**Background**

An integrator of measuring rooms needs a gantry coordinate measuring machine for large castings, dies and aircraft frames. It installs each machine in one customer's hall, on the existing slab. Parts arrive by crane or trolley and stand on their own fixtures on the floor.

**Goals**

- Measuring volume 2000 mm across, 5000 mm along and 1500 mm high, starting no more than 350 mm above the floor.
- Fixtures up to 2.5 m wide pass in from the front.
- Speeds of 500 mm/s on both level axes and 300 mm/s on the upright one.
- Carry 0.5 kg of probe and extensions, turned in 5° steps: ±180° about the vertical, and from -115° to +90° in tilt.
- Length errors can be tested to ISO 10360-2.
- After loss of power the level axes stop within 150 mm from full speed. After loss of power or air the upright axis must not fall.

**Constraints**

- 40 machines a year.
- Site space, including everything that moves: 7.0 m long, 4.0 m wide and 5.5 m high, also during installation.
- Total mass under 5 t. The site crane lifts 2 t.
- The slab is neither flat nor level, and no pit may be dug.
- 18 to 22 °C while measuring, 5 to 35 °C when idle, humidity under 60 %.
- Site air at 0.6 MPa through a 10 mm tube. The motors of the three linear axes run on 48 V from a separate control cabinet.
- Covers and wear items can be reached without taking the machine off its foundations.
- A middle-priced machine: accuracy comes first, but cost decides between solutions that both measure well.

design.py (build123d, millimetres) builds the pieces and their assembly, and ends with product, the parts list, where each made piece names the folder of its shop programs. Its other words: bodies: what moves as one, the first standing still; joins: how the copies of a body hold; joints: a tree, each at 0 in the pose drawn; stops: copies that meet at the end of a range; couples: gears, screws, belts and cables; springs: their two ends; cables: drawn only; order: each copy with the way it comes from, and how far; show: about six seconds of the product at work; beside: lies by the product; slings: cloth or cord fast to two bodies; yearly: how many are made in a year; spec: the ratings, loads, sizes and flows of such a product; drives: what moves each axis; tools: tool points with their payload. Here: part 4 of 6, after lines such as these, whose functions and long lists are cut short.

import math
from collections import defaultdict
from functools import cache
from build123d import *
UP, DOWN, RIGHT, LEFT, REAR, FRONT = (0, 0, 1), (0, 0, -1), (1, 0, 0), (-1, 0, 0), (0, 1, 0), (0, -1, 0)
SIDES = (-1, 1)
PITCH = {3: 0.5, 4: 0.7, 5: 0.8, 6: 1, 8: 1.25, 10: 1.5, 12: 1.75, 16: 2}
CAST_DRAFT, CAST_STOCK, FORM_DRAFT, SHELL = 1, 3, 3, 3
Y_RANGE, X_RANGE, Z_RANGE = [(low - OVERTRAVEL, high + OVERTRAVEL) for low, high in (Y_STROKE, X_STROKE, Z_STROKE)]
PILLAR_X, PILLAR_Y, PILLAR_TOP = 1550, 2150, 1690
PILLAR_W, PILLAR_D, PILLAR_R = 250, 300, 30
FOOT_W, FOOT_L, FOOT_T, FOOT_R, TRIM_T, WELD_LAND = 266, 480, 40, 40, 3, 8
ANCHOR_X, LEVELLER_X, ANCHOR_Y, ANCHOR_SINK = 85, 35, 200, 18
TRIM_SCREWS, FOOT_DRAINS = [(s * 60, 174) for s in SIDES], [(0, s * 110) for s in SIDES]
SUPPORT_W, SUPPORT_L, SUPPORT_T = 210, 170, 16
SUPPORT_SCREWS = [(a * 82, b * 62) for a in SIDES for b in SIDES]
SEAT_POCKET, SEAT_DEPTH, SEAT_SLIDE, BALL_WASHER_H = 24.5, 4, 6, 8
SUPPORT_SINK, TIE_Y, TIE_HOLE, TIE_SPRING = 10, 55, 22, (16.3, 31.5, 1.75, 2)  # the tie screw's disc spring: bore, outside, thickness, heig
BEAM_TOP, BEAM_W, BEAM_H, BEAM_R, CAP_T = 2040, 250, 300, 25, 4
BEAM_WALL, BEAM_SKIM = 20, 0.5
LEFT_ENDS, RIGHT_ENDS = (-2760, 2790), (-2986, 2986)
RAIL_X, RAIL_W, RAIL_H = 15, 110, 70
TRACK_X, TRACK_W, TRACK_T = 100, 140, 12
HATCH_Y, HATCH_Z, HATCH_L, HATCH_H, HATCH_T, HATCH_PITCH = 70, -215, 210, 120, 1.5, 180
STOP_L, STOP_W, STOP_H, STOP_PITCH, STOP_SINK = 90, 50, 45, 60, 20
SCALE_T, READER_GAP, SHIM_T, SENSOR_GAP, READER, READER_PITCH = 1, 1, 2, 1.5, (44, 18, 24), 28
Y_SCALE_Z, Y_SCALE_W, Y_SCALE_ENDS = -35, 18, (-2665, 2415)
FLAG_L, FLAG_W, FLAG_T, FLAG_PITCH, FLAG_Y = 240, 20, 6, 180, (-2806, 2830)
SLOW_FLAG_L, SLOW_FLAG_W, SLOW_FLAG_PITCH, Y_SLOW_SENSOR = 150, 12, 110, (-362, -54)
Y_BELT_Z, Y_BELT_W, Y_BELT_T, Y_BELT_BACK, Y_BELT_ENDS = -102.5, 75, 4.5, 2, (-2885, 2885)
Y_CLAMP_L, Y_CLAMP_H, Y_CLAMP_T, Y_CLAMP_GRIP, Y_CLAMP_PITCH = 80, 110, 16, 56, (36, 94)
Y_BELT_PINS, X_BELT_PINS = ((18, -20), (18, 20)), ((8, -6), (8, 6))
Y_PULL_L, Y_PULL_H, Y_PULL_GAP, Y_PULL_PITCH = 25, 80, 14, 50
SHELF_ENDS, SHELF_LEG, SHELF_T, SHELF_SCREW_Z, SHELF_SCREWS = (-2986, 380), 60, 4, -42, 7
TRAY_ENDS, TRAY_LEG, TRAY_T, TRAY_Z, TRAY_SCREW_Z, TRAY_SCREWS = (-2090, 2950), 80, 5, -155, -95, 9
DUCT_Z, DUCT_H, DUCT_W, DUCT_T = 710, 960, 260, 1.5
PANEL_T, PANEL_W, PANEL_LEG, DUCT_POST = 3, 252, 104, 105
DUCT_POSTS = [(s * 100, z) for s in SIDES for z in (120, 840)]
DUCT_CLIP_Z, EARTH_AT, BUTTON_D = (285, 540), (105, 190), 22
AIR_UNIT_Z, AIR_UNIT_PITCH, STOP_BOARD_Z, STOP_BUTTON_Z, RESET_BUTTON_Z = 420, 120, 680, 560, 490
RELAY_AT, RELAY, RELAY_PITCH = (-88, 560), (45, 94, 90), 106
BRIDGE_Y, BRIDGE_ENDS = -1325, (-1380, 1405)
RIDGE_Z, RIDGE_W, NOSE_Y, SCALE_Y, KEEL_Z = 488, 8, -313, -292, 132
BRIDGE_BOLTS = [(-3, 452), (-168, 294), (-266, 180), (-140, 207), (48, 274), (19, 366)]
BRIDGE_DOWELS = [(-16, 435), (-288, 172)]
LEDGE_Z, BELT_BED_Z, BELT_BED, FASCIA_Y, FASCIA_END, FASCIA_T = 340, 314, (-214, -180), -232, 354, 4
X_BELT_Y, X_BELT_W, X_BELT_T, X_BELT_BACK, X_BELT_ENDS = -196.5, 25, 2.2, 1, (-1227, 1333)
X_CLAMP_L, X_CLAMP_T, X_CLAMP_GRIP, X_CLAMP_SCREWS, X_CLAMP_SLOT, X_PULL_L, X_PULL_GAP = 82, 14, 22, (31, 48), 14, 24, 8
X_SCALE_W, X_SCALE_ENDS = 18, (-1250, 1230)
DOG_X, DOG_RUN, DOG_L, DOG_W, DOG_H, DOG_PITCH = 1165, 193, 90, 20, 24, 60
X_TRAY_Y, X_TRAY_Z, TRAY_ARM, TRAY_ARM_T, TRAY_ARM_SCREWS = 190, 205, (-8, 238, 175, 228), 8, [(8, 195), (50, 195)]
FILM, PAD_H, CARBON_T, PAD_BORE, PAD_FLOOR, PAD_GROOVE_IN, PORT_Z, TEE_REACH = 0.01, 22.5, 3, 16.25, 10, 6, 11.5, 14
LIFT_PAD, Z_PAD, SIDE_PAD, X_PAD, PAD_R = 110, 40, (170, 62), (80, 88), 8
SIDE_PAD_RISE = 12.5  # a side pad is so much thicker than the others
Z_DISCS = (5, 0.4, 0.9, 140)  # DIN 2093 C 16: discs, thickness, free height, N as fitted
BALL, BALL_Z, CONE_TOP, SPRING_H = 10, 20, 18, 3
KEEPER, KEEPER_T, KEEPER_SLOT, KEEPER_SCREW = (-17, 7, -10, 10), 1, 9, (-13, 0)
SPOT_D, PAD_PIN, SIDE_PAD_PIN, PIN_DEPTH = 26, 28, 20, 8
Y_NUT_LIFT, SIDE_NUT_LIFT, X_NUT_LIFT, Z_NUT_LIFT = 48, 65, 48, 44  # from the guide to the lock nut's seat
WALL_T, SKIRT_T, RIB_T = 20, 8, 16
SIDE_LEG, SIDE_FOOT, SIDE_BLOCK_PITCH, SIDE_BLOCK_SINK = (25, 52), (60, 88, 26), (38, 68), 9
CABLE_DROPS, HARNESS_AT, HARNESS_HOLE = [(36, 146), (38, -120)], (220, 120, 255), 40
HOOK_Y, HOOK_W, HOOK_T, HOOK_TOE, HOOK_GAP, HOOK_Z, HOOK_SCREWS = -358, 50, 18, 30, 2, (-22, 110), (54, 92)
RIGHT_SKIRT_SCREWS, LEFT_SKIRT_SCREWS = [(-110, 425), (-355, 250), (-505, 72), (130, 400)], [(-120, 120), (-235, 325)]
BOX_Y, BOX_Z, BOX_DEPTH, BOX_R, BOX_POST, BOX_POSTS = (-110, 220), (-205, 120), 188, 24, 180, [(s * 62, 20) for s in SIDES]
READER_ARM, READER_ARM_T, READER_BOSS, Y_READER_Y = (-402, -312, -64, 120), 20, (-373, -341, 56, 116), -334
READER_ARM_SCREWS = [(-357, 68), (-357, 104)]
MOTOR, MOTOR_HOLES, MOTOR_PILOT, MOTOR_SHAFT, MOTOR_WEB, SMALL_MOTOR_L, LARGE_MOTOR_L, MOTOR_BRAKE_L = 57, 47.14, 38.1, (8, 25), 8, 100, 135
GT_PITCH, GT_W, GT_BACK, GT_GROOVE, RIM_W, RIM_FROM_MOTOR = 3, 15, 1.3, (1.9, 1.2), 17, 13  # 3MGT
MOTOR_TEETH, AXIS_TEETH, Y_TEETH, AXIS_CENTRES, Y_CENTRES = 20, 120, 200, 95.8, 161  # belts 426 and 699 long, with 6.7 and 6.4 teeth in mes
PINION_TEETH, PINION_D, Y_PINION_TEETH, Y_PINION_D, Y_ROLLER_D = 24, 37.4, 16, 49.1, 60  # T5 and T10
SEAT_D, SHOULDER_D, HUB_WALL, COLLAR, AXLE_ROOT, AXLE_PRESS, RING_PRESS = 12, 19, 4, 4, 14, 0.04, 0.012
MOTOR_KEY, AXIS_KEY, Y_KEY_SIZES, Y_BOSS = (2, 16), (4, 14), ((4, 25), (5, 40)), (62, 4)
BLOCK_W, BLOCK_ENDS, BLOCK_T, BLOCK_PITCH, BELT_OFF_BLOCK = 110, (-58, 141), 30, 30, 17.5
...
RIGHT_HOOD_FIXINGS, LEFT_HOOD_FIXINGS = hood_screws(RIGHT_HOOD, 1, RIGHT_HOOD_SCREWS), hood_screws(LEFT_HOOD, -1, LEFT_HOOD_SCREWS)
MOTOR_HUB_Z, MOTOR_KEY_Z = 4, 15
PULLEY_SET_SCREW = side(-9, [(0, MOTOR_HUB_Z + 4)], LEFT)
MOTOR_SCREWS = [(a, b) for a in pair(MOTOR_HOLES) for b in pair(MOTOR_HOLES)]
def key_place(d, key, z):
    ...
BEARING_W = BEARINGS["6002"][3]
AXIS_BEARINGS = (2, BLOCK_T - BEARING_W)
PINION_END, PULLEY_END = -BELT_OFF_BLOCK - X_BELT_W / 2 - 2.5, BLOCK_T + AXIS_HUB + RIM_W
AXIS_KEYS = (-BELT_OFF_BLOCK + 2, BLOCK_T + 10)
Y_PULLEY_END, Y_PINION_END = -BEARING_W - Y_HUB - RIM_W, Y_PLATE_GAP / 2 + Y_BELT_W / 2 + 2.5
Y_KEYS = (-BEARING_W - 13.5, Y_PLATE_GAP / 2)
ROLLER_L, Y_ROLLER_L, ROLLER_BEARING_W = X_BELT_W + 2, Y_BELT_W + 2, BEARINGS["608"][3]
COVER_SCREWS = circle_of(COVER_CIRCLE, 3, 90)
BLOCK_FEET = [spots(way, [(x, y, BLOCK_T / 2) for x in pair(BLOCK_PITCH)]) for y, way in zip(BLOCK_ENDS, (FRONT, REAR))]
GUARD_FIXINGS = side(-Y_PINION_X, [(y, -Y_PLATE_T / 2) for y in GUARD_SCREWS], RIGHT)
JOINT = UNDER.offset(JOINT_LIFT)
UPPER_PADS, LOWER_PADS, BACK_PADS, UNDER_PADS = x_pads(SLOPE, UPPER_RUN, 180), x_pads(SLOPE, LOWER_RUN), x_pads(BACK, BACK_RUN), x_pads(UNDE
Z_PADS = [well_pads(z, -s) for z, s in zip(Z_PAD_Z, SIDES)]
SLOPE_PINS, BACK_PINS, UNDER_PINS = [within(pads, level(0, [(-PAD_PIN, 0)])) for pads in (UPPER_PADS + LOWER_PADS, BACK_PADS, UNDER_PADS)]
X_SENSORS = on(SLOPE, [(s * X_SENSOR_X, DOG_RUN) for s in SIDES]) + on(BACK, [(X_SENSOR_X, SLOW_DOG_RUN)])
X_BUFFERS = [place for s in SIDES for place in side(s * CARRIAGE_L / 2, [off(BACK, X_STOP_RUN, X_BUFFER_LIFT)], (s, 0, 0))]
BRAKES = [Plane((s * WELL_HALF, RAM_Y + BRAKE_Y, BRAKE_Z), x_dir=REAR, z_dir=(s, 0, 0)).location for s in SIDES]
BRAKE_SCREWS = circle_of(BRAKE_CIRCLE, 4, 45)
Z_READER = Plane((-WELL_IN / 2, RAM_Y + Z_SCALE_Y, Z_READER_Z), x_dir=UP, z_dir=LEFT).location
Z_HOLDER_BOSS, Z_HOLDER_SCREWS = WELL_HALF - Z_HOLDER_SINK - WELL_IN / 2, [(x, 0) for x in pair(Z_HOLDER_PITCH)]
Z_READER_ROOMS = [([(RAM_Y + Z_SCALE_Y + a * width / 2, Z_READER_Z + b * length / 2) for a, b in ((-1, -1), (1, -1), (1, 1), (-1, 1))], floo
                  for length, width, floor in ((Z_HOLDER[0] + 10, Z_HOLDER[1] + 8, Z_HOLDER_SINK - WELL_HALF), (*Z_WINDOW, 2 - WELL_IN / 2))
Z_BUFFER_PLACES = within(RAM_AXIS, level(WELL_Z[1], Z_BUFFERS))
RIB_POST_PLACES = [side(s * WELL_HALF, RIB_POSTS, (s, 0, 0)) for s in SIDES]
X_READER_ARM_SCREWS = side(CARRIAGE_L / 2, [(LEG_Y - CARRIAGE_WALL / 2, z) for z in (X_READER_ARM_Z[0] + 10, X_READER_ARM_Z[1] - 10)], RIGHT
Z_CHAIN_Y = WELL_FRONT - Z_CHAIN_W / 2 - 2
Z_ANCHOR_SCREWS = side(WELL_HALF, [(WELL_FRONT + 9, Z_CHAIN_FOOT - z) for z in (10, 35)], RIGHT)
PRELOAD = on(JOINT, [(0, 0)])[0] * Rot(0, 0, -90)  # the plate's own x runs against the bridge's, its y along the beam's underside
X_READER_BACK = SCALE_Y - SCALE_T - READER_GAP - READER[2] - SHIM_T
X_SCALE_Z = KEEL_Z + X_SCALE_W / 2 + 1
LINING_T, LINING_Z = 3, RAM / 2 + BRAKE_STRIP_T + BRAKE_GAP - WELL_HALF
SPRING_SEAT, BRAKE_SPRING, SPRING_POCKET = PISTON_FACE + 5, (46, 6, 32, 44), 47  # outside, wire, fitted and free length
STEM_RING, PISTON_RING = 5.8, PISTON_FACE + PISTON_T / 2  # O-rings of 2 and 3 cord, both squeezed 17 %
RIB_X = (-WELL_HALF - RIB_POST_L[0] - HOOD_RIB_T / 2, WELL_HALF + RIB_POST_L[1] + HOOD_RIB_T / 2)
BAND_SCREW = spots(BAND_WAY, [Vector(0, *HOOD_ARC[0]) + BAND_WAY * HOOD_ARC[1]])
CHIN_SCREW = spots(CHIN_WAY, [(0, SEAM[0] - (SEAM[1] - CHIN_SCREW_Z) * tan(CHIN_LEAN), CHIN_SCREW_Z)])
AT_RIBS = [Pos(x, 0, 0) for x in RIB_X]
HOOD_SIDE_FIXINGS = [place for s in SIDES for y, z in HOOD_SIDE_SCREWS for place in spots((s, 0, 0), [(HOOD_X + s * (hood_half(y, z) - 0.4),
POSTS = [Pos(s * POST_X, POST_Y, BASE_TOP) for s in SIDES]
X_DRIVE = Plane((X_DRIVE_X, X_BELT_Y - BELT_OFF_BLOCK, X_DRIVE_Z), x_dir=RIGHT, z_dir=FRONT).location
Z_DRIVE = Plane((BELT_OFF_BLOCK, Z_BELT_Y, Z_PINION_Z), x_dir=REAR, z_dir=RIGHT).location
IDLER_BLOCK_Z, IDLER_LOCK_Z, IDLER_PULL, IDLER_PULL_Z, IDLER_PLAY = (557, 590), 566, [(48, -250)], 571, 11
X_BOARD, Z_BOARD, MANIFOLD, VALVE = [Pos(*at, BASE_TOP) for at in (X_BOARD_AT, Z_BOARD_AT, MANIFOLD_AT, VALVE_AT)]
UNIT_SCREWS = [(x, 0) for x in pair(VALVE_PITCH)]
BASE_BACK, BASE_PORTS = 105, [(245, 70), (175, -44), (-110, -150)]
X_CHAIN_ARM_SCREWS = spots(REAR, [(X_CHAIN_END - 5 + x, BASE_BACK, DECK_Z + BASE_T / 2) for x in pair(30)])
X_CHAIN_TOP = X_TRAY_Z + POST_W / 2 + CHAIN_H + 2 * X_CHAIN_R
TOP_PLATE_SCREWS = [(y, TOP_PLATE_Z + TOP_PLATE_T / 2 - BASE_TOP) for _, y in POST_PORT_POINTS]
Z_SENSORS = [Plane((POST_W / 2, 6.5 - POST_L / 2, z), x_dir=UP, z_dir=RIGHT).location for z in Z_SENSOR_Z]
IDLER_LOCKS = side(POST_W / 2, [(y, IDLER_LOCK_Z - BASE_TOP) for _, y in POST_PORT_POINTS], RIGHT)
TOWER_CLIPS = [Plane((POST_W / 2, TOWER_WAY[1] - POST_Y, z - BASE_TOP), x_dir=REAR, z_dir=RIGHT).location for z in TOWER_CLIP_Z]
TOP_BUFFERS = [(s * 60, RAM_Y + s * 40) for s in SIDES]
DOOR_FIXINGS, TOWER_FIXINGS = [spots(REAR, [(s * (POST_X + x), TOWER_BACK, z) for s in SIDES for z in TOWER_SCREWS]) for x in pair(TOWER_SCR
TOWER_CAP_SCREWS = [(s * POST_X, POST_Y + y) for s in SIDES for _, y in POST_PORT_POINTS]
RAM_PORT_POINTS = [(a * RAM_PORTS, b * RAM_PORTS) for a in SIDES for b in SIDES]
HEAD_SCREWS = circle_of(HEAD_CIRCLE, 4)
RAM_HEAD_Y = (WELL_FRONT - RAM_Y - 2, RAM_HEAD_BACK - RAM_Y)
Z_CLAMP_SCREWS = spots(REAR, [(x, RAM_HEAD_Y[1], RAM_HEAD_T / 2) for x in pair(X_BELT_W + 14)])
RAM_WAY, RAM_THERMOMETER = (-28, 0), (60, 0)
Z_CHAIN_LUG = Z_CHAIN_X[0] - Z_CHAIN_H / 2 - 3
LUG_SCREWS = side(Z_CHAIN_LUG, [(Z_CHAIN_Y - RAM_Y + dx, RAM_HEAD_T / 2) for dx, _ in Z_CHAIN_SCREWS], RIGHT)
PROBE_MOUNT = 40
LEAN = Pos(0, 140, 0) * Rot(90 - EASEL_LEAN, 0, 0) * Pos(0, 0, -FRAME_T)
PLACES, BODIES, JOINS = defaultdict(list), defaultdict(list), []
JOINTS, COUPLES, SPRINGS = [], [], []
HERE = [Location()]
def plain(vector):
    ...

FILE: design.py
class Bench:
    """A run of assembly steps. Places and ways are given in its frame, and new copies belong to its body."""

    def __init__(self, body, frame=Location(), steps=None):
        self.body, self.frame, self.steps = body, frame, [] if steps is None else steps

    def at(self, frame=Location(), body=None):
        """The same run of steps, in another frame or for another body."""
        return Bench(body or self.body, self.frame * frame, self.steps)

    def aside(self, frame=Location(), body=None):
        """A group that is built apart and then fitted."""
        return Bench(body or self.body, self.frame * frame)

    def point(self, point):
        return plain((self.frame * Pos(*point)).position)

    def way(self, way):
        return plain((self.frame * Pos(*way)).position - self.frame.position)

    def name(self, kind, place=Location(), body=None):
        PLACES[kind].append(self.frame * place)
        BODIES[body or self.body].append(f"{kind}-{len(PLACES[kind])}")
        return BODIES[body or self.body][-1]

    def step(self, copies, way=UP, travel=60, path=None):
        moves = {"path": [self.way(move) for move in path]} if path else {"from": self.way(way), "travel": travel}
        self.steps.append({"put": copies, **moves})
        return copies

    def put(self, kind, places=HERE, way=None, travel=60, path=None, join=None):
        """Each copy comes in along its own z, unless a way or path is given. join: (the other copy, how)."""
        copies, batches = [], defaultdict(list)
        for place in places:
            copies.append(self.name(kind, place))
            batches[way or tuple(plain(place.z_axis.direction))].append(copies[-1])
        for direction, batch in batches.items():
            self.step(batch, direction, travel, path)
        JOINS.extend([copy, *join] for copy in copies if join)
        return copies

    def one(self, kind, place=Location(), **how):
        return self.put(kind, [place], **how)[0]

    def screw(self, kind, places, lift=0):
        return self.put(kind, lifted(places, lift), travel=int(kind.split("x")[-1]) + 3)

    def wind(self, kind, place=Location(), how="wound"):
        """A belt, chain or ring that is laid in place."""
        copy = self.name(kind, place)
        self.steps.append({"put": [copy], "in_place": how})
        return copy

    def fit(self, name, group, way=UP, travel=60, path=None):
        self.steps.append({"group": name, "steps": group.steps})
        self.step(["@" + name], way, travel, path)

    def hinge(self, body, at=(0, 0, 0), axis=UP, **more):
        JOINTS.append({"name": body, "type": "hinge", "on": self.body, "moves": body, "at": self.point(at), "axis": self.way(axis), **more})


FLIP = Rot(180, 0, 0)


# ---------------------------------------------------------------- groups that come again and again
def fit_pad(bench, kind, place, nut_lift, sprung=False, away=None):
    """A pad is closed on its ball stud first. The stud is then screwed in from the guide's side, and stays 1.5 back until the guide is there; away leads both out of a narrow room."""
    seat = bench.at(place)
    pad = seat.aside()
    body, back = pad.one(kind), pad.at(Pos(0, 0, SIDE_PAD_RISE if kind == "Side pad" else 0))
    pad.one(f"{kind} carbon", way=DOWN, join=(body, "glue"))
    if sprung:
        back.one(f"{kind} springs", Pos(0, 0, PAD_FLOOR))
    back.one("Sprung seat" if sprung else "Rigid seat")
    back.one("Ball stud", travel=20)
    back.one("Ball keeper", Pos(0, 0, PAD_H), way=LEFT, travel=20)
    back.screw("Button screw M3x6", level(PAD_H + KEEPER_T, [KEEPER_SCREW]))
    pad.one("Tee", tee_place(kind))
    seat.fit(f"air pad {len(PLACES['Ball stud'])}", pad, DOWN, 45, away and [(0, 0, -38), away])
    seat.one("Thin nut M12x1", Pos(0, 0, nut_lift), travel=20)


def tee_place(kind):
    length = {"Lift pad": LIFT_PAD, "Side pad": SIDE_PAD[0], "X pad": X_PAD[0], "Z pad": Z_PAD}[kind]
    return Plane((length / 2, 0, PORT_Z), x_dir=UP, z_dir=RIGHT).location


def fit_bearing(bench, kind, place, inner_body, outer_body, way):
    rings = [bench.name(f"Inner ring {kind}", place, inner_body), bench.name(f"Outer ring {kind}", place, outer_body)]
    return bench.step(rings, way)


def fit_roller(bench, name, holder, place, kind="Roller", length=ROLLER_L):
    """An axle pressed into its holder, and a roller on two bearings behind an E-clip."""
    seat = bench.at(place)
    seat.one(kind + " axle", join=(holder, "press"))
    group = seat.aside(body=name)
    body = group.one(kind, Pos(0, 0, COLLAR))
    JOINS.append([fit_bearing(group, "608", Pos(0, 0, COLLAR), bench.body, name, DOWN)[1], body, "press"])
    group.at(body=bench.body).one(kind + " sleeve", Pos(0, 0, COLLAR + ROLLER_BEARING_W), travel=length)
    JOINS.append([fit_bearing(group, "608", Pos(0, 0, COLLAR + length - ROLLER_BEARING_W), bench.body, name, UP)[1], body, "press"])
    seat.fit(name, group, UP, length + 20)
    seat.one("E-clip", Pos(0, 0, COLLAR + length + 0.05), way=LEFT, travel=12)
    seat.hinge(name)
    return body


def fit_pulley_screw(bench, place):
    """Like the pulleys' set screws, it goes in with thread lock."""
    bench.one("Shaft washer", place)
    bench.screw("Cap screw M5x10", [place], 1)


def fit_motor(bench, axis, kind, face, pulley, teeth, centres):
    """The motor on its web, with its pulley and the belt to the large pulley; face has the shaft along its z."""
    seat, rotor = bench.at(face), f"{axis} rotor"
    case, shaft = seat.step([seat.name(kind), seat.name(kind + " shaft", body=rotor)], DOWN)
    seat.screw("Cap screw M4x14", level(MOTOR_WEB, MOTOR_SCREWS))
    spindle = seat.at(body=rotor)
    spindle.one("Key 2x16", key_place(MOTOR_SHAFT[0], MOTOR_KEY[0], MOTOR_KEY_Z), travel=6)
    small = spindle.one("Motor pulley")
    spindle.screw("Set screw M3x5", PULLEY_SET_SCREW)
    lap = Pos(0, 0, RIM_FROM_MOTOR + RIM_W / 2) * (face.inverse() * Pos(0, 0, face.position.Z))
    belt = seat.wind(f"Timing belt {centres}", lap)
    seat.hinge(rotor)
    COUPLES.append({"follows": rotor, "drive": f"{axis} shaft", "between": [small, pulley], "belt": belt})
    return [case, shaft]


def axis_drive(bench, axis, motor):
    """The drive of X or Z, in its block's frame."""
    body = f"{axis} shaft"
    holder, turning = bench.one("Drive block"), bench.at(body=body)
    spindle = turning.aside()
    shaft = spindle.one("Drive shaft")
    for z, way in zip(AXIS_BEARINGS, (DOWN, UP)):
        JOINS.append([fit_bearing(spindle, "6002", Pos(0, 0, z), body, bench.body, way)[0], shaft, "press"])
    bench.fit(body, spindle, UP, 80)
    bench.one("Bearing cover", Pos(0, 0, BLOCK_T))
    bench.screw("Sunk screw M3x8", level(BLOCK_T + COVER_T, COVER_SCREWS))
    turning.put("Key 4x14", [key_place(SEAT_D, 4, z) for z in AXIS_KEYS], travel=6)
    pinion = turning.one(f"{axis} pinion", Pos(0, 0, -BELT_OFF_BLOCK), way=DOWN)
    pulley = turning.one("Axis pulley", Pos(0, 0, BLOCK_T))
    fit_pulley_screw(turning, Pos(0, 0, PINION_END) * FLIP)
    fit_pulley_screw(turning, Pos(0, 0, PULLEY_END))
    bench.hinge(body)
    return holder, pinion, fit_motor(bench, axis, motor, Pos(0, AXIS_CENTRES, BLOCK_T - MOTOR_WEB), pulley, AXIS_TEETH, 426)


def fit_board(bench, place, kind="Axis board", size=AXIS_BOARD):
    holes = within(place, level(0, board_corners(size)))
    if size == AXIS_BOARD:
        bench.put("Spacer M3x10", holes, travel=10)
    bench.one(kind, place * Pos(0, 0, BOARD_LIFT))
    bench.screw("Cap screw M3x6", holes, BOARD_LIFT + BOARD_T)


def fit_reader(bench, seat, way, travel=60):
    """A read head on its shim, under seat."""
    place = seat * Pos(0, 0, -SHIM_T)
    for kind in ("Reader shim", "Reader"):
        bench.one(kind, place, way=way, travel=travel)


def fit_limit_sensor(bench, place, nut_lift):
    bench.one("Limit sensor", place)
    bench.one("Thin nut M8x1", place * Pos(0, 0, nut_lift), travel=30)


def fit_stop_block(bench, place):
    stop = bench.one("Stop block", place)
    bench.screw("Cap screw M8x40", within(place, level(STOP_H - STOP_SINK, STOP_SCREWS)))
    return stop


# ---------------------------------------------------------------- pillars and long beams
floor = Bench("frame")
LEFT_BEAM, RIGHT_BEAM = [Pos(s * PILLAR_X, 0, BEAM_TOP) for s in SIDES]
DUCT = Pos(PILLAR_X + PILLAR_W / 2, -PILLAR_Y, DUCT_Z)
washers = {}
for a, b in [(a, b) for a in SIDES for b in SIDES]:
    site = floor.at(Pos(a * PILLAR_X, b * PILLAR_Y, 0))
    foot = site.one("Foot")
    tube = site.one("Duct pillar" if (a, b) == (1, -1) else "Pillar", Pos(0, 0, FOOT_T), join=(foot, "weld"))
    site.one("Pillar lid", Pos(0, 0, FOOT_T + PILLAR_L), join=(tube, "weld"))
    site.screw("Set screw M16x40", LEVELLERS)
    site.put("Anchor bolt", lifted(ANCHORS, -ANCHOR_SINK))
    site.put("Foot trim", lifted(TOES, FOOT_T))
    site.screw("Sunk screw M3x8", within(TOES, level(FOOT_T + TRIM_T, TRIM_SCREWS)))
    site.one("Support plate", Pos(0, 0, PILLAR_TOP))
    site.screw("Cap screw M10x25", level(PILLAR_TOP + SUPPORT_T - SUPPORT_SINK, SUPPORT_SCREWS))
    site.put("Jack", level(JACK_Z, JACKS))
    site.screw("Set screw M6x25", within(Pos(0, 0, PILLAR_TOP), JACK_LOCKS))
    washers[a, b] = site.put("Ball washer", level(SEAT_Z + SEAT_DEPTH, JACKS, DOWN), way=UP, travel=15)

for a, hand, frame, ends in ((-1, "Left", LEFT_BEAM, LEFT_ENDS), (1, "Right", RIGHT_BEAM, RIGHT_ENDS)):
    weldment, site = floor.aside(frame), floor.at(frame)
    tube = weldment.one(f"{hand} beam")
    weldment.one(*(("Track", Pos(TRACK_X, 0, 0)) if a < 0 else ("Rail", Pos(RAIL_X, 0, 0))), join=(tube, "weld"))
    for b, kind in zip(SIDES, ("Fixed seat", "Sliding seat")):
        seat = weldment.one(kind, Pos(0, b * PILLAR_Y, SEAT_Z - BEAM_TOP), way=DOWN, join=(tube, "weld"))
        JOINS.extend([seat, washer, "rests"] for washer in washers[a, b])
    site.fit(f"{hand.lower()} beam", weldment)  # it is lifted in two slings, inside its seats
    for b, place in zip(SIDES, level(BEAM_WALL - BEAM_H, TIES)):
        site.one("Tie spring", place, path=[(0, 0, 10), (0, b * 900, 0)])
        site.one("Cap screw M16x70", place * Pos(0, 0, TIE_SPRING[3]), path=[(0, 0, 80), (0, b * 900, 0)])
    for b, y in zip(SIDES, ends):
        lid = site.aside()
        cap = lid.one(f"{hand} cap", Plane((0, y + max(b, 0) * CAP_T, 0), x_dir=RIGHT, z_dir=FRONT).location)
        lid.one("Cap strap", Plane((0, y, -BEAM_H / 2), x_dir=RIGHT, z_dir=(0, -b, 0)).location, join=(cap, "weld"))
        site.fit(f"end cap {len(PLACES['Cap strap'])}", lid, (0, b, 0))
    site.screw("Button screw M4x25", cap_screws(ends, max(a, 0) * BEAM_SKIM))
    site.put("Hatch", hatches(a))
    site.screw("Button screw M4x10", within(hatches(a), HATCH_SCREWS), HATCH_T)

# The right beam carries the Y scale, belt and chain.
site.one("Y scale", inner_face(Y_SCALE_ENDS[0], Y_SCALE_Z), join=(tube, "glue"))
site.put("Limit flag", FLAGS)
site.put("Slow flag", SLOW_FLAGS)
site.screw("Sunk screw M4x12", within(FLAGS, FLAG_SCREWS) + within(SLOW_FLAGS, SLOW_FLAG_SCREWS), FLAG_T)
site.one("Y belt", inner_face(Y_BELT_ENDS[0], Y_BELT_Z))
for place in Y_CLAMPS:
    site.put("Spring pin 6x14", within(place, level(1, Y_BELT_PINS)), travel=20, join=(site.one("Y belt clamp", place), "press"))
site.screw("Cap screw M6x20", within(Y_CLAMPS, level(Y_CLAMP_T - 6, Y_CLAMP_SCREWS)))
site.put("Y tension block", Y_PULLS)
site.screw("Cap screw M6x20", within(Y_PULLS, level(Y_CLAMP_T - 6, Y_PULL_SCREWS)))
site.screw("Cap screw M6x50", within(Y_PULLS, side(Y_PULL_L, [(0, 10)], RIGHT)))
for kind, fixings, thickness in (("Chain tray", TRAY_FIXINGS, TRAY_T), ("Chain shelf", SHELF_FIXINGS, SHELF_T)):
    site.one(kind, Pos(BEAM_FACE, 0, 0), way=RIGHT)
    site.screw("Flanged screw M6x16", side(BEAM_FACE + thickness, fixings, RIGHT))
site.put("Thermometer", BEAM_THERMOMETERS)
y_stops = [fit_stop_block(site, Pos(RAIL_X, y, RAIL_H)) for y in Y_STOPS]

# The duct holds the air unit, the safety relay, the stop board and the sockets.
duct = floor.aside(DUCT)
panel = duct.one("Duct panel")
duct.put("Standoff M3x12", within(panel_face(0, STOP_BOARD_Z), level(-PANEL_T, board_corners(STOP_BOARD))), way=LEFT, join=(panel, "press"))
STOP_BOARD_SEAT = panel_face(0, STOP_BOARD_Z) * Pos(0, 0, 12 - PANEL_T - BOARD_LIFT)
fit_board(duct, STOP_BOARD_SEAT, "Stop board", STOP_BOARD)
for kind, nut, ports in [*zip(DUCT_PORTS, ("Lock nut M25x1.5", "Lock nut M32x1.5", "Thin nut M20x1.5"), DUCT_PORTS.values()), ("Air inlet", "Thin nut M20x1.5", AIR_PORT)]:
    duct.put(kind, ports)
    duct.put(nut, [port * Pos(0, 0, -PANEL_T) * FLIP for port in ports], travel=20)
duct.put("Duct grommet", DUCT_OUTLET, travel=20)
floor.fit("duct", duct, RIGHT)
duct = floor.at(DUCT)
duct.put("Spacer M5x105", side(PANEL_T, DUCT_POSTS, RIGHT), travel=15)
duct.one("Air unit", panel_face(0, AIR_UNIT_Z))
duct.one("Safety relay", panel_face(*RELAY_AT))
duct.screw("Cap screw M4x12", side(PANEL_T + 2, PANEL_SCREWS[4], RIGHT))
duct.put("Duct clip", [panel_face(*at) for at in DUCT_CLIPS], travel=15)
duct.one("Earth lug", panel_face(*EARTH_AT))
duct.screw("Cap screw M5x12", [panel_face(*EARTH_AT)], 1)
cover = floor.aside(DUCT)
cover.one("Duct cover")
for kind, place in zip(("Stop button", "Reset button"), BUTTONS):
    cover.one(kind, place)
    cover.one("Button nut", place * Pos(0, 0, -DUCT_T) * FLIP, travel=45)
floor.fit("duct cover", cover, RIGHT, 130)
duct.screw("Button screw M5x10", side(PANEL_T + DUCT_POST + DUCT_T, DUCT_POSTS, RIGHT))

# ---------------------------------------------------------------- bridge and carriage, on a bench
BRIDGE = Pos(0, BRIDGE_Y, BEAM_TOP)
LEFT_END, RIGHT_END = [Pos(x, 0, 0) for x in BRIDGE_ENDS]
bridge = floor.aside(BRIDGE, "bridge")
beam = bridge.one("Bridge beam")
bridge.one("X scale", Plane((X_SCALE_ENDS[0], SCALE_Y, X_SCALE_Z), x_dir=RIGHT, z_dir=FRONT).location, join=(beam, "glue"))
bridge.one("Belt shelf", way=tuple(SLOPE.z_dir))
bridge.screw("Button screw M4x10", FASCIA_FIXINGS, FASCIA_T)
bridge.one("X belt", Pos(X_BELT_ENDS[0], X_BELT_Y, BELT_BED_Z))

carriage = bridge.aside(body="carriage")
saddle = carriage.one("Carriage body")
for sets, way in zip(Z_PADS, SIDES):
    for pads in zip(*sets):
        for sprung, place in enumerate(pads):
            fit_pad(carriage, "Z pad", place, Z_NUT_LIFT, sprung, (way * 160, 0, 0))
holder = carriage.aside(Z_READER)
holder.one("Z reader holder")
fit_reader(holder, Location(), DOWN)
holder.screw("Cap screw M3x30", level(Z_HOLDER_BOSS + Z_HOLDER[2] - 3, READER_SCREWS))
carriage.fit("Z reader", holder, LEFT)
carriage.screw("Cap screw M4x16", within(Z_READER, level(Z_HOLDER_BOSS + Z_HOLDER[2], Z_HOLDER_SCREWS)))
for place in UPPER_PADS + LOWER_PADS + BACK_PADS:
    fit_pad(carriage, "X pad", place, X_NUT_LIFT)
PIN_LIFT = PAD_H - PIN_DEPTH + 2
carriage.put("Spring pin 4x36", lifted(SLOPE_PINS + BACK_PINS, PIN_LIFT), join=(saddle, "press"))
keel = carriage.aside()
plate = keel.one("Preload plate", PRELOAD)
for place in UNDER_PADS:
    fit_pad(keel, "X pad", place, JOINT_LIFT + PRELOAD_T)
keel.put("Spring pin 4x36", lifted(UNDER_PINS, PIN_LIFT), join=(plate, "press"))
carriage.fit("preload plate", keel, tuple(UNDER.z_dir))
carriage.screw("Cap screw M8x20", on(JOINT, PRELOAD_SCREWS, PRELOAD_T - 10))
x_buffers, z_buffers = carriage.put("Buffer", X_BUFFERS, travel=15), carriage.put("Buffer", Z_BUFFER_PLACES, travel=15)
for place in X_SENSORS:
    fit_limit_sensor(carriage, place * Pos(0, 0, DOG_H + SENSOR_GAP), X_NUT_LIFT - DOG_H - SENSOR_GAP)
arm = carriage.aside()
arm.one("X reader arm")
X_READER = Plane((X_READER_X, X_READER_BACK, X_SCALE_Z), x_dir=RIGHT, z_dir=FRONT).location
fit_reader(arm, X_READER, REAR)
arm.screw("Cap screw M3x8", within(X_READER, level(2, READER_SCREWS)))
carriage.fit("X reader", arm, RIGHT)
carriage.screw("Cap screw M5x12", X_READER_ARM_SCREWS, 2)
bridge.fit("carriage", carriage, RIGHT, BRIDGE_ENDS[1] + CARRIAGE_L)

for place in X_CLAMPS:
    bridge.put("Spring pin 4x12", within(place, level(0.5, X_BELT_PINS)), travel=20, join=(bridge.one("X belt clamp", place), "press"))
bridge.screw("Cap screw M4x20", within(X_CLAMPS, level(X_CLAMP_T, X_CLAMP_FIXINGS)))
bridge.one("X tension block", X_PULL)
bridge.screw("Cap screw M4x20", within(X_PULL, level(X_CLAMP_T, X_PULL_SCREWS)))
bridge.screw("Cap screw M4x40", within(X_PULL, side(X_PULL_L, [(0, X_CLAMP_T / 2)], RIGHT)))
bridge.put("Limit dog", DOGS + SLOW_DOGS)
bridge.screw("Cap screw M4x25", within(DOGS + SLOW_DOGS, level(DOG_H - 5, DOG_SCREWS)))
bridge.screw("Button screw M8x12", EYES)
x_stops = [fit_stop_block(bridge, place) for place in X_STOP_PLACES]
bridge.put("Thermometer", BRIDGE_THERMOMETER)

for s, hand, end, holes in ((-1, "Left", LEFT_END, LEFT_SKIRT_SCREWS), (1, "Right", RIGHT_END, RIGHT_SKIRT_SCREWS)):
    shoulder, site = bridge.aside(end), bridge.at(end)
    shoulder.one(f"{hand} shoulder")
    if s < 0:
        fit_pad(shoulder, "Lift pad", LEFT_LIFT_PAD[0], Y_NUT_LIFT)
    else:
        for place in RIGHT_LIFT_PADS:
            fit_pad(shoulder, "Lift pad", place, Y_NUT_LIFT)
        holders = shoulder.put("Side pad block", SIDE_BLOCKS, way=DOWN)
        shoulder.screw("Cap screw M8x35", within(SIDE_BLOCKS, SIDE_BLOCK_SCREWS), SIDE_FOOT[2] - SIDE_BLOCK_SINK)
        for holder, seat, place in zip(holders, SIDE_BLOCKS, INNER_PADS + OUTER_PADS):
            fit_pad(shoulder, "Side pad", place, SIDE_NUT_LIFT, away=(-200, 0, 0))
            shoulder.one("Spring pin 4x36", seat * SIDE_PIN[0] * Pos(0, 0, PIN_LIFT + SIDE_PAD_RISE - SIDE_NUT_LIFT), travel=40, join=(holder, "press"))
        y_buffers = shoulder.put("Buffer", Y_BUFFERS, travel=15)
        fit_board(shoulder, Y_BOARD)
        shoulder.one("Manifold", Y_MANIFOLD)
        shoulder.screw("Cap screw M4x12", within(Y_MANIFOLD, level(5, MANIFOLD_SCREWS)))
    shoulder.one(f"{hand} skirt", Plane.YZ.offset(min(0, -s * SKIRT_T)).location, way=(-s, 0, 0))
    if s > 0:
        shoulder.put("Shoulder grommet", side(-SKIRT_T, [HARNESS_AT[1:]], LEFT), travel=35)
    shoulder.put("Large washer", side(-s * SKIRT_T, holes, (-s, 0, 0)), travel=10)
    shoulder.screw("Button screw M6x20", side(-s * SKIRT_T, holes, (-s, 0, 0)), 1.6)
    site.put("Dowel 10x40", side(-s * 22, BRIDGE_DOWELS, (s, 0, 0)), join=(beam, "press"))
    site.fit(f"{hand.lower()} shoulder", shoulder, (s, 0, 0))
    site.screw("Cap screw M12x45", side(s * (WALL_T - SPOT), BRIDGE_BOLTS, (s, 0, 0)))

tray = bridge.aside()
tray.one("X chain tray", Plane((SKIRT_ENDS[0] + TRAY_ARM_T, X_TRAY_Y, X_TRAY_Z), x_dir=DOWN, z_dir=RIGHT).location)
for s, hand, x in zip(SIDES, ("Left", "Right"), SKIRT_ENDS):
    tray.one(f"{hand} tray arm", Plane.YZ.offset(x - max(s, 0) * TRAY_ARM_T).location, way=(s, 0, 0))
    tray.screw("Sunk screw M8x25", side(x, TRAY_PORTS, (s, 0, 0)))
bridge.fit("X chain tray", tray, REAR, 200)
for s, x in zip(SIDES, SKIRT_ENDS):
    bridge.screw("Cap screw M8x30", side(x - s * TRAY_ARM_T, TRAY_ARM_SCREWS, (-s, 0, 0)))
floor.fit("bridge", bridge, UP, 200)

# ---------------------------------------------------------------- on the machine: hook, reader and Y drive
bridge = floor.at(BRIDGE, "bridge")
hook = bridge.at(LEFT_END * Pos(SKIRT_T, HOOK_Y, 0))
hook.one("Lift hook", way=RIGHT)
hook.screw("Cap screw M6x30", side(HOOK_T - 6, [(0, z) for z in HOOK_SCREWS], RIGHT))

right = bridge.at(RIGHT_END)
Y_READER = Plane((BEAM_SKIM - SKIRT_T, Y_READER_Y, Y_SCALE_Z), x_dir=REAR, z_dir=LEFT).location

Y_SENSORS = side(INNER_FACE - FLAG_T - SENSOR_GAP, [*[(y, Y_SCALE_Z) for y in Y_SENSOR_Y], Y_SLOW_SENSOR], LEFT)
arm = right.aside()
arm.one("Reader arm", Plane.YZ.offset(-SKIRT_T - READER_ARM_T).location)
fit_reader(arm, Y_READER, RIGHT)
arm.screw("Cap screw M3x25", within(Y_READER, level(READER_ARM_T + BEAM_SKIM - 5, READER_SCREWS)))
for place in Y_SENSORS[::2]:
    fit_limit_sensor(arm, place, place.position.X + SKIRT_T + READER_ARM_T)
right.fit("Y reader", arm, LEFT)
right.screw("Cap screw M6x35", side(6 - SKIRT_T - READER_ARM_T, READER_ARM_SCREWS, LEFT))

Y_DRIVE = Pos(Y_PINION_X, 0, Y_PLATE_Z)
drive = right.aside(Y_DRIVE)
plate = drive.one("Y drive plate")
drive.put("Y drive post", level(0, Y_POSTS))
drive.screw("Cap screw M6x20", level(6 - Y_PLATE_T, Y_POSTS, DOWN))
y_rollers = [fit_roller(drive, f"Y roller {k + 1}", plate, Pos(*point, 0), "Y roller", Y_ROLLER_L) for k, point in enumerate(Y_ROLLERS)]
spindle = drive.aside(body="Y shaft")
shaft = spindle.one("Y shaft")
inner, outer = fit_bearing(spindle, "6002", Pos(0, 0, Y_PLATE_GAP), "Y shaft", "bridge", UP)
spindle.one("Key 5x40", key_place(15, 5, Y_KEYS[1]), travel=6)
y_pinion = spindle.one("Y pinion", Pos(0, 0, Y_PLATE_GAP / 2) * FLIP, travel=130)
fit_bearing(spindle, "6002", Pos(0, 0, -BEARING_W), "Y shaft", "bridge", DOWN)
drive.fit("Y shaft", spindle)
y_loop = drive.wind("Y belt loop", Pos(0, 0, Y_PLATE_GAP / 2) * Rot(0, 0, 90))
JOINS += [[inner, shaft, "press"], [outer, drive.one("Y drive hanger", Pos(0, 0, -Y_PLATE_Z)), "press"]]
drive.screw("Cap screw M6x25", level(Y_PLATE_GAP + Y_PLATE_T, Y_POSTS))
turning = drive.at(body="Y shaft")
turning.one("Key 4x25", key_place(SEAT_D, 4, Y_KEYS[0]), travel=6)
pulley = turning.one("Y pulley", Pos(0, 0, -BEARING_W) * FLIP)
fit_pulley_screw(turning, Pos(0, 0, Y_PULLEY_END) * FLIP)
drive.hinge("Y shaft", axis=DOWN)
y_motor = fit_motor(drive.at(Rot(0, 180, 0)), "Y", "Y servo", Pos(0, Y_CENTRES, Y_PLATE_T - MOTOR_WEB), pulley, Y_TEETH, 699)
fit_limit_sensor(drive.at(Y_DRIVE.inverse()), Y_SENSORS[1], Y_SENSORS[1].position.X + Y_PLATE_T)
drive.one("Nip guard", Y_DRIVE.inverse() * Plane.YZ.location)
drive.screw("Sunk screw M4x20", GUARD_FIXINGS, GUARD_T)
right.fit("Y drive", drive, LEFT)
right.screw("Cap screw M8x25", side(-Y_PLATE_T, HANGER_SCREWS, LEFT))
right.put("Spacer M6x180", side(-Y_PLATE_T, BOX_POSTS, LEFT), travel=BOX_POST)

# ---------------------------------------------------------------- tower, with the X drive under its base
carriage = bridge.at(body="carriage")
tower = carriage.aside()
tower.one("Tower base")
tower.put("Base grommet", level(BASE_TOP, BASE_PORTS), travel=25)
for kind, place in zip(("Left post", "Right post"), POSTS):
    tower.one(kind, place)
tower.screw("Cap screw M8x30", within(POSTS, level(-BASE_T, POST_PORT_POINTS, DOWN)))
tower.put("Flat sensor", within(POSTS[0], Z_SENSORS), travel=20)
tower.screw("Cap screw M3x14", within(within(POSTS[0], Z_SENSORS), level(8, [(x, 0) for x in pair(20)])))
tower.put("Tower clip", within(POSTS[0], TOWER_CLIPS), travel=10)
drive = tower.aside(X_DRIVE)
holder, x_pinion, x_motor = axis_drive(drive, "X", "X servo")
x_rollers = [fit_roller(drive, f"X roller {k + 1}", holder, place) for k, place in enumerate(level(0, X_ROLLERS, DOWN))]
x_loop = drive.wind("X belt loop", Pos(0, 0, -BELT_OFF_BLOCK))
tower.fit("X drive", drive, DOWN)
tower.screw("Cap screw M6x16", within(X_DRIVE, BLOCK_FEET[1]), BASE_T - 6)
for place in (X_BOARD, Z_BOARD):
    fit_board(tower, place)
tower.one("Manifold", MANIFOLD)
tower.screw("Cap screw M4x12", within(MANIFOLD, level(5, MANIFOLD_SCREWS)))
tower.one("Brake valve", VALVE)
tower.screw("Cap screw M4x10", within(VALVE, level(3, UNIT_SCREWS)))
carriage.fit("tower", tower, UP, 250)
carriage.screw("Cap screw M8x25", level(BASE_TOP, BASE_SCREWS))
idler = carriage.aside()
z_idler = fit_roller(idler, "Z idler", idler.one("Idler block"), side(BELT_OFF_BLOCK, [(Z_BELT_Y, IDLER_Z)], LEFT)[0])
carriage.fit("idler", idler, path=[(0, 100, 0), (0, 0, 100), (0, 400, 0)])
carriage.put("Thick washer", within(POSTS[1], IDLER_LOCKS), travel=10)
carriage.screw("Cap screw M6x45", within(POSTS[1], IDLER_LOCKS), 3)
carriage.screw("Cap screw M5x50", level(IDLER_PULL_Z, IDLER_PULL))

# ---------------------------------------------------------------- ram, balance, brakes and Z drive
RAM_END = Pos(0, RAM_Y, RAM_Z)
ram = carriage.aside(RAM_END, "ram")
column = ram.one("Ram")
ram.one("Z scale", Plane((-RAM / 2, Z_SCALE_Y, Z_SCALE_ENDS[0]), x_dir=UP, z_dir=LEFT).location, join=(column, "glue"))
strips = ram.put("Brake strip", [Plane((s * RAM / 2, BRAKE_Y, BRAKE_STRIP_ENDS[0]), x_dir=UP, z_dir=(s, 0, 0)).location for s in SIDES], join=(column, "glue"))
crown = ram.aside(Pos(0, 0, RAM_L))
ram_head = crown.one("Ram head")
crown.step([crown.name("Balance barrel"), crown.name("Balance rod", Pos(0, 0, TOP_PLATE_Z + TOP_PLATE_T - RAM_TOP), "carriage")], DOWN, 1200)
crown.one("Thermometer", Pos(*RAM_THERMOMETER, RAM_HEAD_T))
ram.fit("ram head", crown, UP, CYLINDER_L + 20)
ram.screw("Cap screw M6x35", level(RAM_L + RAM_HEAD_T - 10, RAM_PORT_POINTS))
carriage.fit("ram", ram, UP, 1600)

TOP = TOP_PLATE_Z + TOP_PLATE_T
REGULATOR = Pos(*REGULATOR_AT, TOP)
top = carriage.aside()
top_plate = top.one("Top plate")
top.one("Top grommet", Pos(*TOWER_WAY, TOP), travel=25)
z_buffers += top.put("Buffer", level(TOP_PLATE_Z, TOP_BUFFERS, DOWN), travel=15)
drive = top.aside(Z_DRIVE)
_, z_pinion, z_motor = axis_drive(drive, "Z", "Servo")
top.fit("Z drive", drive)
top.screw("Cap screw M8x35", within(Z_DRIVE, BLOCK_FEET[0]), TOP_PLATE_T)
top.one("Regulator", REGULATOR)
top.screw("Cap screw M4x10", within(REGULATOR, level(3, UNIT_SCREWS)))
carriage.fit("top plate", top, UP, 400)
for s in SIDES:
    carriage.screw("Cap screw M8x45", side(s * (POST_X + POST_W / 2), [(POST_Y + y, z + BASE_TOP) for y, z in TOP_PLATE_SCREWS], (s, 0, 0)))
joint = carriage.at(Pos(0, RAM_Y, 0))  # the rod hangs free in a ball washer, from two nuts that lock each other
washer = joint.one("Ball washer", Pos(0, 0, TOP), join=(top_plate, "rests"))
joint.one("Thin nut M12x1", Pos(0, 0, TOP + BALL_WASHER_H), travel=30, join=(washer, "rests"))
joint.one("Thin nut M12x1", Pos(0, 0, TOP + BALL_WASHER_H + 6), travel=30)
joint.one("Push fitting", Pos(0, 0, TOP + ROD_END))
z_belt = carriage.wind("Z belt", Plane((0, Z_BELT_Y, IDLER_Z), x_dir=REAR, z_dir=RIGHT).location)
ram = carriage.at(RAM_END, "ram")
z_clamp = ram.one("Z belt clamp", Plane((0, RAM_HEAD_Y[1], RAM_L + RAM_HEAD_T / 2), x_dir=RIGHT, z_dir=REAR).location, path=[(0, 10, 0), (60, 0, 0), (0, 150, 0)])
ram.screw("Cap screw M5x16", within(Pos(0, 0, RAM_L), Z_CLAMP_SCREWS), 8)

brake_stops = []
for k, place in enumerate(BRAKES):
    site, name = carriage.at(place), f"brake {k + 1}"
    brake, piston = site.aside(), site.aside(body=name)
    brake.one("Brake cylinder")
    brake.one("Push fitting", side(BRAKE_D / 2, [(0, BRAKE_FLOOR + 5)], RIGHT)[0])
    plunger = piston.one("Brake piston")
    lining = piston.one("Brake lining", Pos(0, 0, LINING_Z), way=DOWN, join=(plunger, "glue"))
    piston.wind("O-ring 16x2", Pos(0, 0, STEM_RING), "opened")
    piston.wind("O-ring 66x3", Pos(0, 0, PISTON_RING), "opened")
    brake.fit(name + " piston", piston, UP, 90)
    spring = brake.one("Brake spring", Pos(0, 0, SPRING_SEAT))
    cap = brake.one("Brake cap", Pos(0, 0, BRAKE_L))
    site.fit(name, brake)
    site.put("Cap screw M5x50", level(BRAKE_L + BRAKE_CAP_T - BRAKE_CAP_SINK, BRAKE_SCREWS), travel=90)
    JOINTS.append({"name": name, "type": "slide", "on": "carriage", "moves": name, "at": site.point((0, 0, 0)), "axis": site.way(DOWN), "range": [0, BRAKE_GAP], "holds_by": "load"})
    SPRINGS.append({"copy": spring, "from": [name, site.point((0, 0, SPRING_SEAT))], "to": ["carriage", site.point((0, 0, SPRING_SEAT + BRAKE_SPRING[2]))]})
    brake_stops += [{"joint": name, "at": 0, "between": [plunger, cap]}, {"joint": name, "at": BRAKE_GAP, "between": [lining, strips[k]]}]


# ---------------------------------------------------------------- the three chains
def chain_runs(stroke, fixed, moving):
    """The bend's place and both runs' lengths, along the way from the chain's ends to its bend; stroke is how far the moving end can come toward it."""
    bend = max(fixed, moving + stroke) + CHAIN_SPARE - stroke / 2
    return bend, bend - fixed, bend - moving


Y_BEND, *Y_RUNS = chain_runs(Y_RANGE[1], Y_CHAIN_FIXED, BRIDGE_Y + Y_CHAIN_END)
X_BEND, *X_RUNS = chain_runs(-X_RANGE[0], -X_CHAIN_END, -X_CHAIN_END)
Z_BEND, *Z_RUNS = chain_runs(Z_RANGE[1], Z_CHAIN_FOOT, RAM_TOP + RAM_HEAD_T + Z_CHAIN_RISE)
Z_CHAIN_R = (Z_CHAIN_X[1] - Z_CHAIN_X[0]) / 2
Y_CHAIN = RIGHT_BEAM * Plane((Y_CHAIN_X, Y_BEND, CHAIN_H / 2 - Y_CHAIN_R), x_dir=REAR, z_dir=RIGHT).location
X_CHAIN = BRIDGE * Plane((-X_BEND, X_TRAY_Y, X_CHAIN_TOP - CHAIN_H / 2 - X_CHAIN_R), x_dir=LEFT, z_dir=REAR).location
Z_CHAIN = BRIDGE * Plane((Z_CHAIN_X[0] + Z_CHAIN_R, Z_CHAIN_Y, Z_BEND), x_dir=UP, z_dir=FRONT).location

right.one("Y chain arm", way=REAR)
right.screw("Cap screw M5x12", Y_CHAIN_ARM_SCREWS, CHAIN_ARM_T)
carriage.one("X chain arm", way=REAR)
carriage.screw("Cap screw M5x12", X_CHAIN_ARM_SCREWS, CHAIN_ARM_T)
carriage.one("Z chain arm", way=RIGHT)
carriage.screw("Cap screw M5x16", Z_ANCHOR_SCREWS, 6)
ram.one("Z chain tab", Plane((Z_CHAIN_LUG, Z_CHAIN_Y - RAM_Y, RAM_L), x_dir=REAR, z_dir=RIGHT).location, travel=150)
ram.screw("Cap screw M3x8", within(Pos(0, 0, RAM_L), LUG_SCREWS), 3)
SLINGS = []
for axis, place, ends, runs, outer, width, screw in (
        ("Y", Y_CHAIN, ("frame", "bridge"), Y_RUNS, Y_CHAIN_R + CHAIN_H / 2, CHAIN_W, "Button screw M5x8"),
        ("X", X_CHAIN, ("bridge", "carriage"), X_RUNS, X_CHAIN_R + CHAIN_H / 2, CHAIN_W, "Button screw M5x8"),
        ("Z", Z_CHAIN, ("carriage", "ram"), Z_RUNS, Z_CHAIN_R + Z_CHAIN_H / 2, Z_CHAIN_W, "Cap screw M3x6")):
    SLINGS.append([floor.at(place, ends[0]).wind(f"{axis} chain", how="threaded"), *ends])
    for s, body, run in zip(SIDES, ends, runs):
        floor.at(place, body).screw(screw, spots((0, -s, 0), [(-run - y, s * (outer - 3), x * width / CHAIN_W) for x, y in CHAIN_SCREWS]))

# ---------------------------------------------------------------- covers; M4 screws that bear on ABS get 0.4 N m and thread lock
for s, x, places, post in zip(SIDES, RIB_X, RIB_POST_PLACES, RIB_POST_L):
    carriage.put(f"Spacer M5x{post}", places, travel=15)
    carriage.one("Hood rib", Plane.YZ.offset(x - HOOD_RIB_T / 2).location, way=(s, 0, 0))
    carriage.screw("Cap screw M5x20", places, post + HOOD_RIB_T)
    carriage.put("Spacer M4x40", side(x + s * HOOD_RIB_T / 2, HOOD_SIDE_SCREWS[1:], (s, 0, 0)), travel=15)
carriage.one("Chin", path=[(0, -7, 0), (0, 0, -1300)])
carriage.screw("Button screw M4x12", within(AT_RIBS, CHIN_SCREW))
carriage.one("Carriage hood", travel=2400)
carriage.screw("Button screw M4x12", within(AT_RIBS, BAND_SCREW) + HOOD_SIDE_FIXINGS)
carriage.one("Tower cover", travel=TOWER_TOP - TOWER_STEPS[-1])
for joint_z in TOWER_JOINTS:
    sleeve = carriage.aside(Pos(0, 0, joint_z - TOWER_JOINTS[0]))
    sleeve.one("Tower strap", way=DOWN, join=(sleeve.one("Tower sleeve"), "glue"))
    carriage.fit(f"tower sleeve {len(PLACES['Tower sleeve'])}", sleeve, travel=TOWER_TOP - joint_z + TOWER_STRAP // 2)
carriage.one("Tower back", way=REAR)
carriage.screw("Button screw M4x10", TOWER_FIXINGS + DOOR_FIXINGS)
carriage.one("Tower cap", Pos(0, 0, TOWER_TOP - TOWER_CAP_T))
carriage.screw("Button screw M4x10", level(TOWER_TOP, TOWER_CAP_SCREWS))
box = right.at(Pos(BOX_DEPTH - SHELL - BOX_POST - Y_PLATE_T, 0, 0))
box.one("Drive box", way=LEFT, travel=220)
box.put("Large washer", side(-BOX_DEPTH, BOX_POSTS, LEFT), travel=10)
box.screw("Button screw M6x16", side(-BOX_DEPTH, BOX_POSTS, LEFT), 1.6)
for hand, x, fixings in zip(("Left", "Right"), SKIRT_ENDS, (LEFT_HOOD_FIXINGS, RIGHT_HOOD_FIXINGS)):
    bridge.one(f"{hand} hood", Pos(x, 0, 0), travel=560)
    bridge.at(Pos(x, 0, 0)).screw("Button screw M4x12", fixings)

# ---------------------------------------------------------------- head, probe and workpiece
HEAD = Pos(0, 0, -RAM_CAP_T)
head = ram.aside(HEAD)
head.one("Ram cap", HEAD.inverse())
head.step([head.name("Head base"), head.name("Head swivel", body="swivel"), head.name("Head drum", Pos(0, 0, -TILT_DROP), "tilt")], DOWN)
head.screw("Cap screw M5x20", level(RAM_CAP_T - 23, HEAD_SCREWS))
ram.fit("head", head, DOWN)
ram.screw("Cap screw M6x30", level(20 - RAM_CAP_T, RAM_PORT_POINTS, DOWN))
wrist = ram.at(HEAD * Pos(0, 0, -TILT_DROP), "tilt")
wrist.one("Probe", Pos(0, 0, -PROBE_MOUNT), way=DOWN, travel=15)
wrist.one("Stylus", Pos(0, 0, -PROBE_MOUNT - PROBE_L), way=DOWN, travel=15)
easel = floor.aside(Pos(*EASEL_AT, 0) * Rot(0, 0, EASEL_TURN))
easel.one("Workpiece", LEAN, way=(0, sin(EASEL_LEAN), cos(EASEL_LEAN)), travel=1000, join=(easel.one("Easel"), "rests"))
floor.fit("workpiece", easel, REAR, 5500)


# ================================================================ what the pieces are
STEEL, C45, ALLOY, STAINLESS = "mild steel S235", "steel C45", "alloy steel 42CrMo4", "stainless steel 420"
ALU, EXTRUDED, SHEET_ALU, CAST_ALU = "aluminium 6061-T6", "aluminium 6063-T6", "aluminium 5052-H32", "aluminium A356"
LIGHT, DARK, DARK_ABS, BLACK, BLACKENED = "#d2d4d2 paint", "#4d585e paint", "#4d585e plastic", "#18191b paint", "blackened steel"
# The bridge beam and the ram are too long for the hard-anodising bath, and get a plain coat of 25 microns
ANODISED = "#3c4446 paint"
# Rail and track are oiled for the journey only. They are degreased before the bridge goes on, and run dry in a measuring room at under 60 % humidity.
MADE = {
    (STEEL, LIGHT): ["Foot", "Foot trim", "Pillar", "Duct pillar", "Pillar lid", "Left beam", "Right beam", "Left cap", "Right cap", "Cap strap", "Hatch", "Duct panel", "Duct cover",
                     "Chain shelf", "Chain tray", "Fixed seat", "Sliding seat", "Slow flag"],
    (STEEL, BLACK): ["Support plate"],
    (STEEL, "steel"): ["Rail", "Track"],
    (STEEL, "zinc steel"): ["Limit flag", "Y chain arm", "X chain arm", "X reader arm", "Z chain tab"],
    (STEEL, "nickel"): ["Lift pad", "Side pad"],
    ("stainless spring steel 301", "stainless steel"): ["Ball keeper"],
    (C45, BLACKENED): ["Jack"],
    (ALLOY, BLACKENED): ["Drive shaft", "Y shaft", "Roller axle", "Y roller axle"],
    (STAINLESS, "stainless steel"): ["Ball stud", "Rigid seat", "Sprung seat"],
    (ALU, "aluminium"): ["Y belt clamp", "Y tension block", "X belt clamp", "X tension block", "Z belt clamp", "X pad", "Z pad", "Side pad block", "Z reader holder",
                         "Y drive plate", "Y drive hanger", "Y drive post", "Y pulley", "Axis pulley", "Roller", "Y roller", "Drive block", "Bearing cover",
                         "Preload plate", "Tower base", "Top plate", "Idler block", "Ram head", "Z chain arm", "Hood rib", "Brake cylinder", "Brake piston", "Brake cap"],
    (ALU, BLACK): ["Stop block", "Limit dog", "Ram cap"],
    (ALU, DARK): ["Lift hook", "Reader arm", "Left tray arm", "Right tray arm"],
    (EXTRUDED, ANODISED): ["Bridge beam", "Ram"],
    (EXTRUDED, DARK): ["Belt shelf", "X chain tray"],
    (EXTRUDED, "aluminium"): ["Left post", "Right post"],
    (SHEET_ALU, LIGHT): ["Tower cover", "Tower sleeve", "Tower strap", "Tower back", "Tower cap"],
    (CAST_ALU, "aluminium"): ["Left shoulder", "Right shoulder", "Carriage body"],
    ("ABS", DARK_ABS): ["Left hood", "Right hood", "Left skirt", "Right skirt", "Drive box", "Nip guard", "Carriage hood", "Chin"],
    ("spring steel", "steel"): ["Brake spring"],
    ("FR4", "green plastic"): ["Stop board", "Axis board"],
}
STANDARD = {"Cap screw": "ISO4762", "Button screw": "ISO7380", "Sunk screw": "ISO10642", "Set screw": "ISO4026", "Thin nut": "ISO4035", "Dowel": "ISO2338",
            "Standoff": "STANDOFF", "O-ring": "ORING", "Inner ring": "BEARING", "Outer ring": "BEARING"}


def thread(male, d, start, end, pitch=None):
    start, end = [(0, 0, z) if isinstance(z, (int, float)) else z for z in (start, end)]
    return {"male": male, "d": d, "pitch": pitch or PITCH[d], "from": plain(start), "to": plain(end)}


def tapped(places, d, depth, pitch=None):
    return [thread(False, d, place.position, (place * Pos(0, 0, -depth)).position, pitch) for place in places]


def bought(name, material, finish, grams, *threads, **more):
    return {"bought": name, "material": material, "finish": finish, "grams": grams, **({"threads": list(threads)} if threads else {}), **more}


def spacer(d, length):
    return bought(f"hexagon spacer M{d} x {length}, stud and thread", "steel", "zinc steel", round(0.0068 * (1.5 * d + 1) ** 2 * length, 1),
                  thread(True, d, 0, -2 * d), thread(False, d, length, length - min(3 * d, length - 2)))


Y_SERVO, X_SERVO, SERVO = [f"NEMA 23 brushless servo motor 48 V {rating}, with encoder{brake}" for rating, brake in (
    ("400 W, 1.27 N m", " and power-off brake 24 V 7 W, 1.3 N m"), ("200 W, 0.64 N m", " and power-off brake 24 V 6 W, 0.65 N m"), ("200 W, 0.64 N m", ""))]
Y_SET, X_SET = [f"{belt} steel-cord belt rack set with its {teeth}-tooth pinion" for belt, teeth in (("T10 x 75", Y_PINION_TEETH), ("T5 x 25", PINION_TEETH))]
HEAD_UNIT, BALANCE = "indexing probe head with a servo motor on each of its two axes, 24 V, 1.4 N m", "low-friction air cylinder, bore 32, stroke 1550, hollow rod"
MOTOR_THREADS = tapped(level(0, MOTOR_SCREWS), 4, 8)
BOUGHT = {
    "Anchor bolt": bought("M16 floor anchor with socket head", "steel", "zinc steel", 80),
    "Flanged screw M6x16": bought("ISO 7380-2 flanged button head socket screw M6 x 16", "steel", BLACKENED, 5, thread(True, 6, 0, -16)),
    "E-clip": {"bought": "DIN6799 6"},
    "Shaft washer": bought("ISO 7093 large washer M5", "steel", "zinc steel", 1),
    "Thick washer": bought("DIN 7349 heavy washer M6", "steel", "zinc steel", 4.5),
    "Large washer": bought("ISO 7093 large washer M6", "steel", "zinc steel", 3),
    **{f"Key {size}x{length}": bought(f"DIN 6885 A key {size} x {size} x {length}", "steel", "steel", round(0.0075 * size**2 * length, 1)) for size, length in (MOTOR_KEY, AXIS_KEY, *Y_KEY_SIZES)},
    **{f"Spring pin {d}x{length}": bought(f"ISO 8752 spring pin {d} x {length}", "spring steel", BLACKENED, round(0.004 * d**2 * length, 1)) for d, length in ((4, 12), (4, 36), (6, 14))},
    **{f"Spacer M{d}x{length}": spacer(d, length) for d, length in ((3, BOARD_LIFT), (4, SIDE_POST), (5, DUCT_POST), (6, BOX_POST), *((5, post) for post in RIB_POST_L))},
    "Buffer": bought("rubber buffer 25 x 25 with an M6 stud", "rubber NR", "black rubber", 20, thread(True, 6, 0, -10)),
    **{f"{name} grommet": bought(f"rubber grommet for a {d} hole in a wall of {wall}", "rubber EPDM", "black rubber", round(0.008 * d * (wall + 8))) for name, (d, wall) in GROMMETS.items()},
    **{f"{name} clip": bought(f"stand-off cable clip {hole}, {reach:g} high, M5 stud", "PA6", "black plastic", 8, thread(True, 5, 0, -stud)) for name, (reach, hole, stud) in CLIPS.items()},
    **{f"{pad} pad carbon": bought(f"porous carbon disc {d} x 3, lapped, rim sealed", "carbon", "black", round(0.0042 * d * d)) for pad, d in (("Lift", LIFT_PAD), ("Z", Z_PAD))},
    **{f"{pad} pad carbon": bought(f"porous carbon plate {a} x {b} x 3, lapped, rim sealed", "carbon", "black", round(0.0053 * a * b)) for pad, (a, b) in (("Side", SIDE_PAD), ("X", X_PAD))},
    "Z pad springs": bought(f"{Z_DISCS[0]} DIN 2093 C 16 disc springs in series, free height {Z_DISCS[0] * Z_DISCS[2]:.2f}, {Z_DISCS[3]} N at {SPRING_H}", "spring steel", BLACKENED, 3),
    "Tie spring": bought(f"DIN 2093 A 31.5 disc spring, free height 2.45, 3400 N at {TIE_SPRING[3]}", "spring steel", BLACKENED, 8),
    "Tee": bought("push-in tee for 4 mm tube, M5 stem with sealant, a spare port plugged", "brass", "nickel", 5, thread(True, 5, 0, -3.5)),
    "Push fitting": bought("push-in fitting for 4 mm tube, M5 with sealant", "brass", "nickel", 3, thread(True, 5, 0, -3.5)),
    "Manifold": bought("push-in air manifold, 8 mm ends, 4 mm outlets, spare ports plugged", "aluminium", "aluminium", 90),
    "Air unit": bought("air service unit G1/4: shut-off valve, non-return valve, reservoir 0.6 l, two filters, regulator 0.55 MPa, two-pole pressure switch 24 V that opens under 0.52", "aluminium", "aluminium", 2000),
    "Air inlet": bought("bulkhead push-in union for 10 mm tube, M20 x 1.5", "brass", "nickel", 45, thread(True, 20, 0, -16, 1.5)),
    "Brake valve": bought("3/2 solenoid air valve 24 V 2 W, vents when off", "aluminium", "black plastic", 70),
    "Regulator": bought("precision relieving air regulator, set to 0.32 MPa, with a pressure switch 24 V on its outlet that opens under 0.29", "aluminium", "black plastic", 170),
    "Balance barrel": bought(BALANCE, "aluminium", "aluminium", 1100, thread(True, CYLINDER_NOSE, 0, 26, 1.5)),
    "Balance rod": bought(BALANCE, "stainless steel", "stainless steel", 1250, thread(True, ROD_D, 0, ROD_END, 1), thread(False, 5, ROD_END, ROD_END - 6)),
    "Ball washer": bought("DIN 6319 C and D hardened ball washer and cone seat, 13", "steel", BLACKENED, 18),
    "Brake lining": bought(f"friction lining disc {LINING_D} x {LINING_T}", "phenolic laminate", "brown plastic", 2),
    "Brake strip": bought(f"hardened and blued spring steel strip {BRAKE_STRIP_W} x {BRAKE_STRIP_T}, cut to length", "spring steel", BLACKENED, 110),
    "Y servo": bought(Y_SERVO, "aluminium", BLACK, 2150, *MOTOR_THREADS),
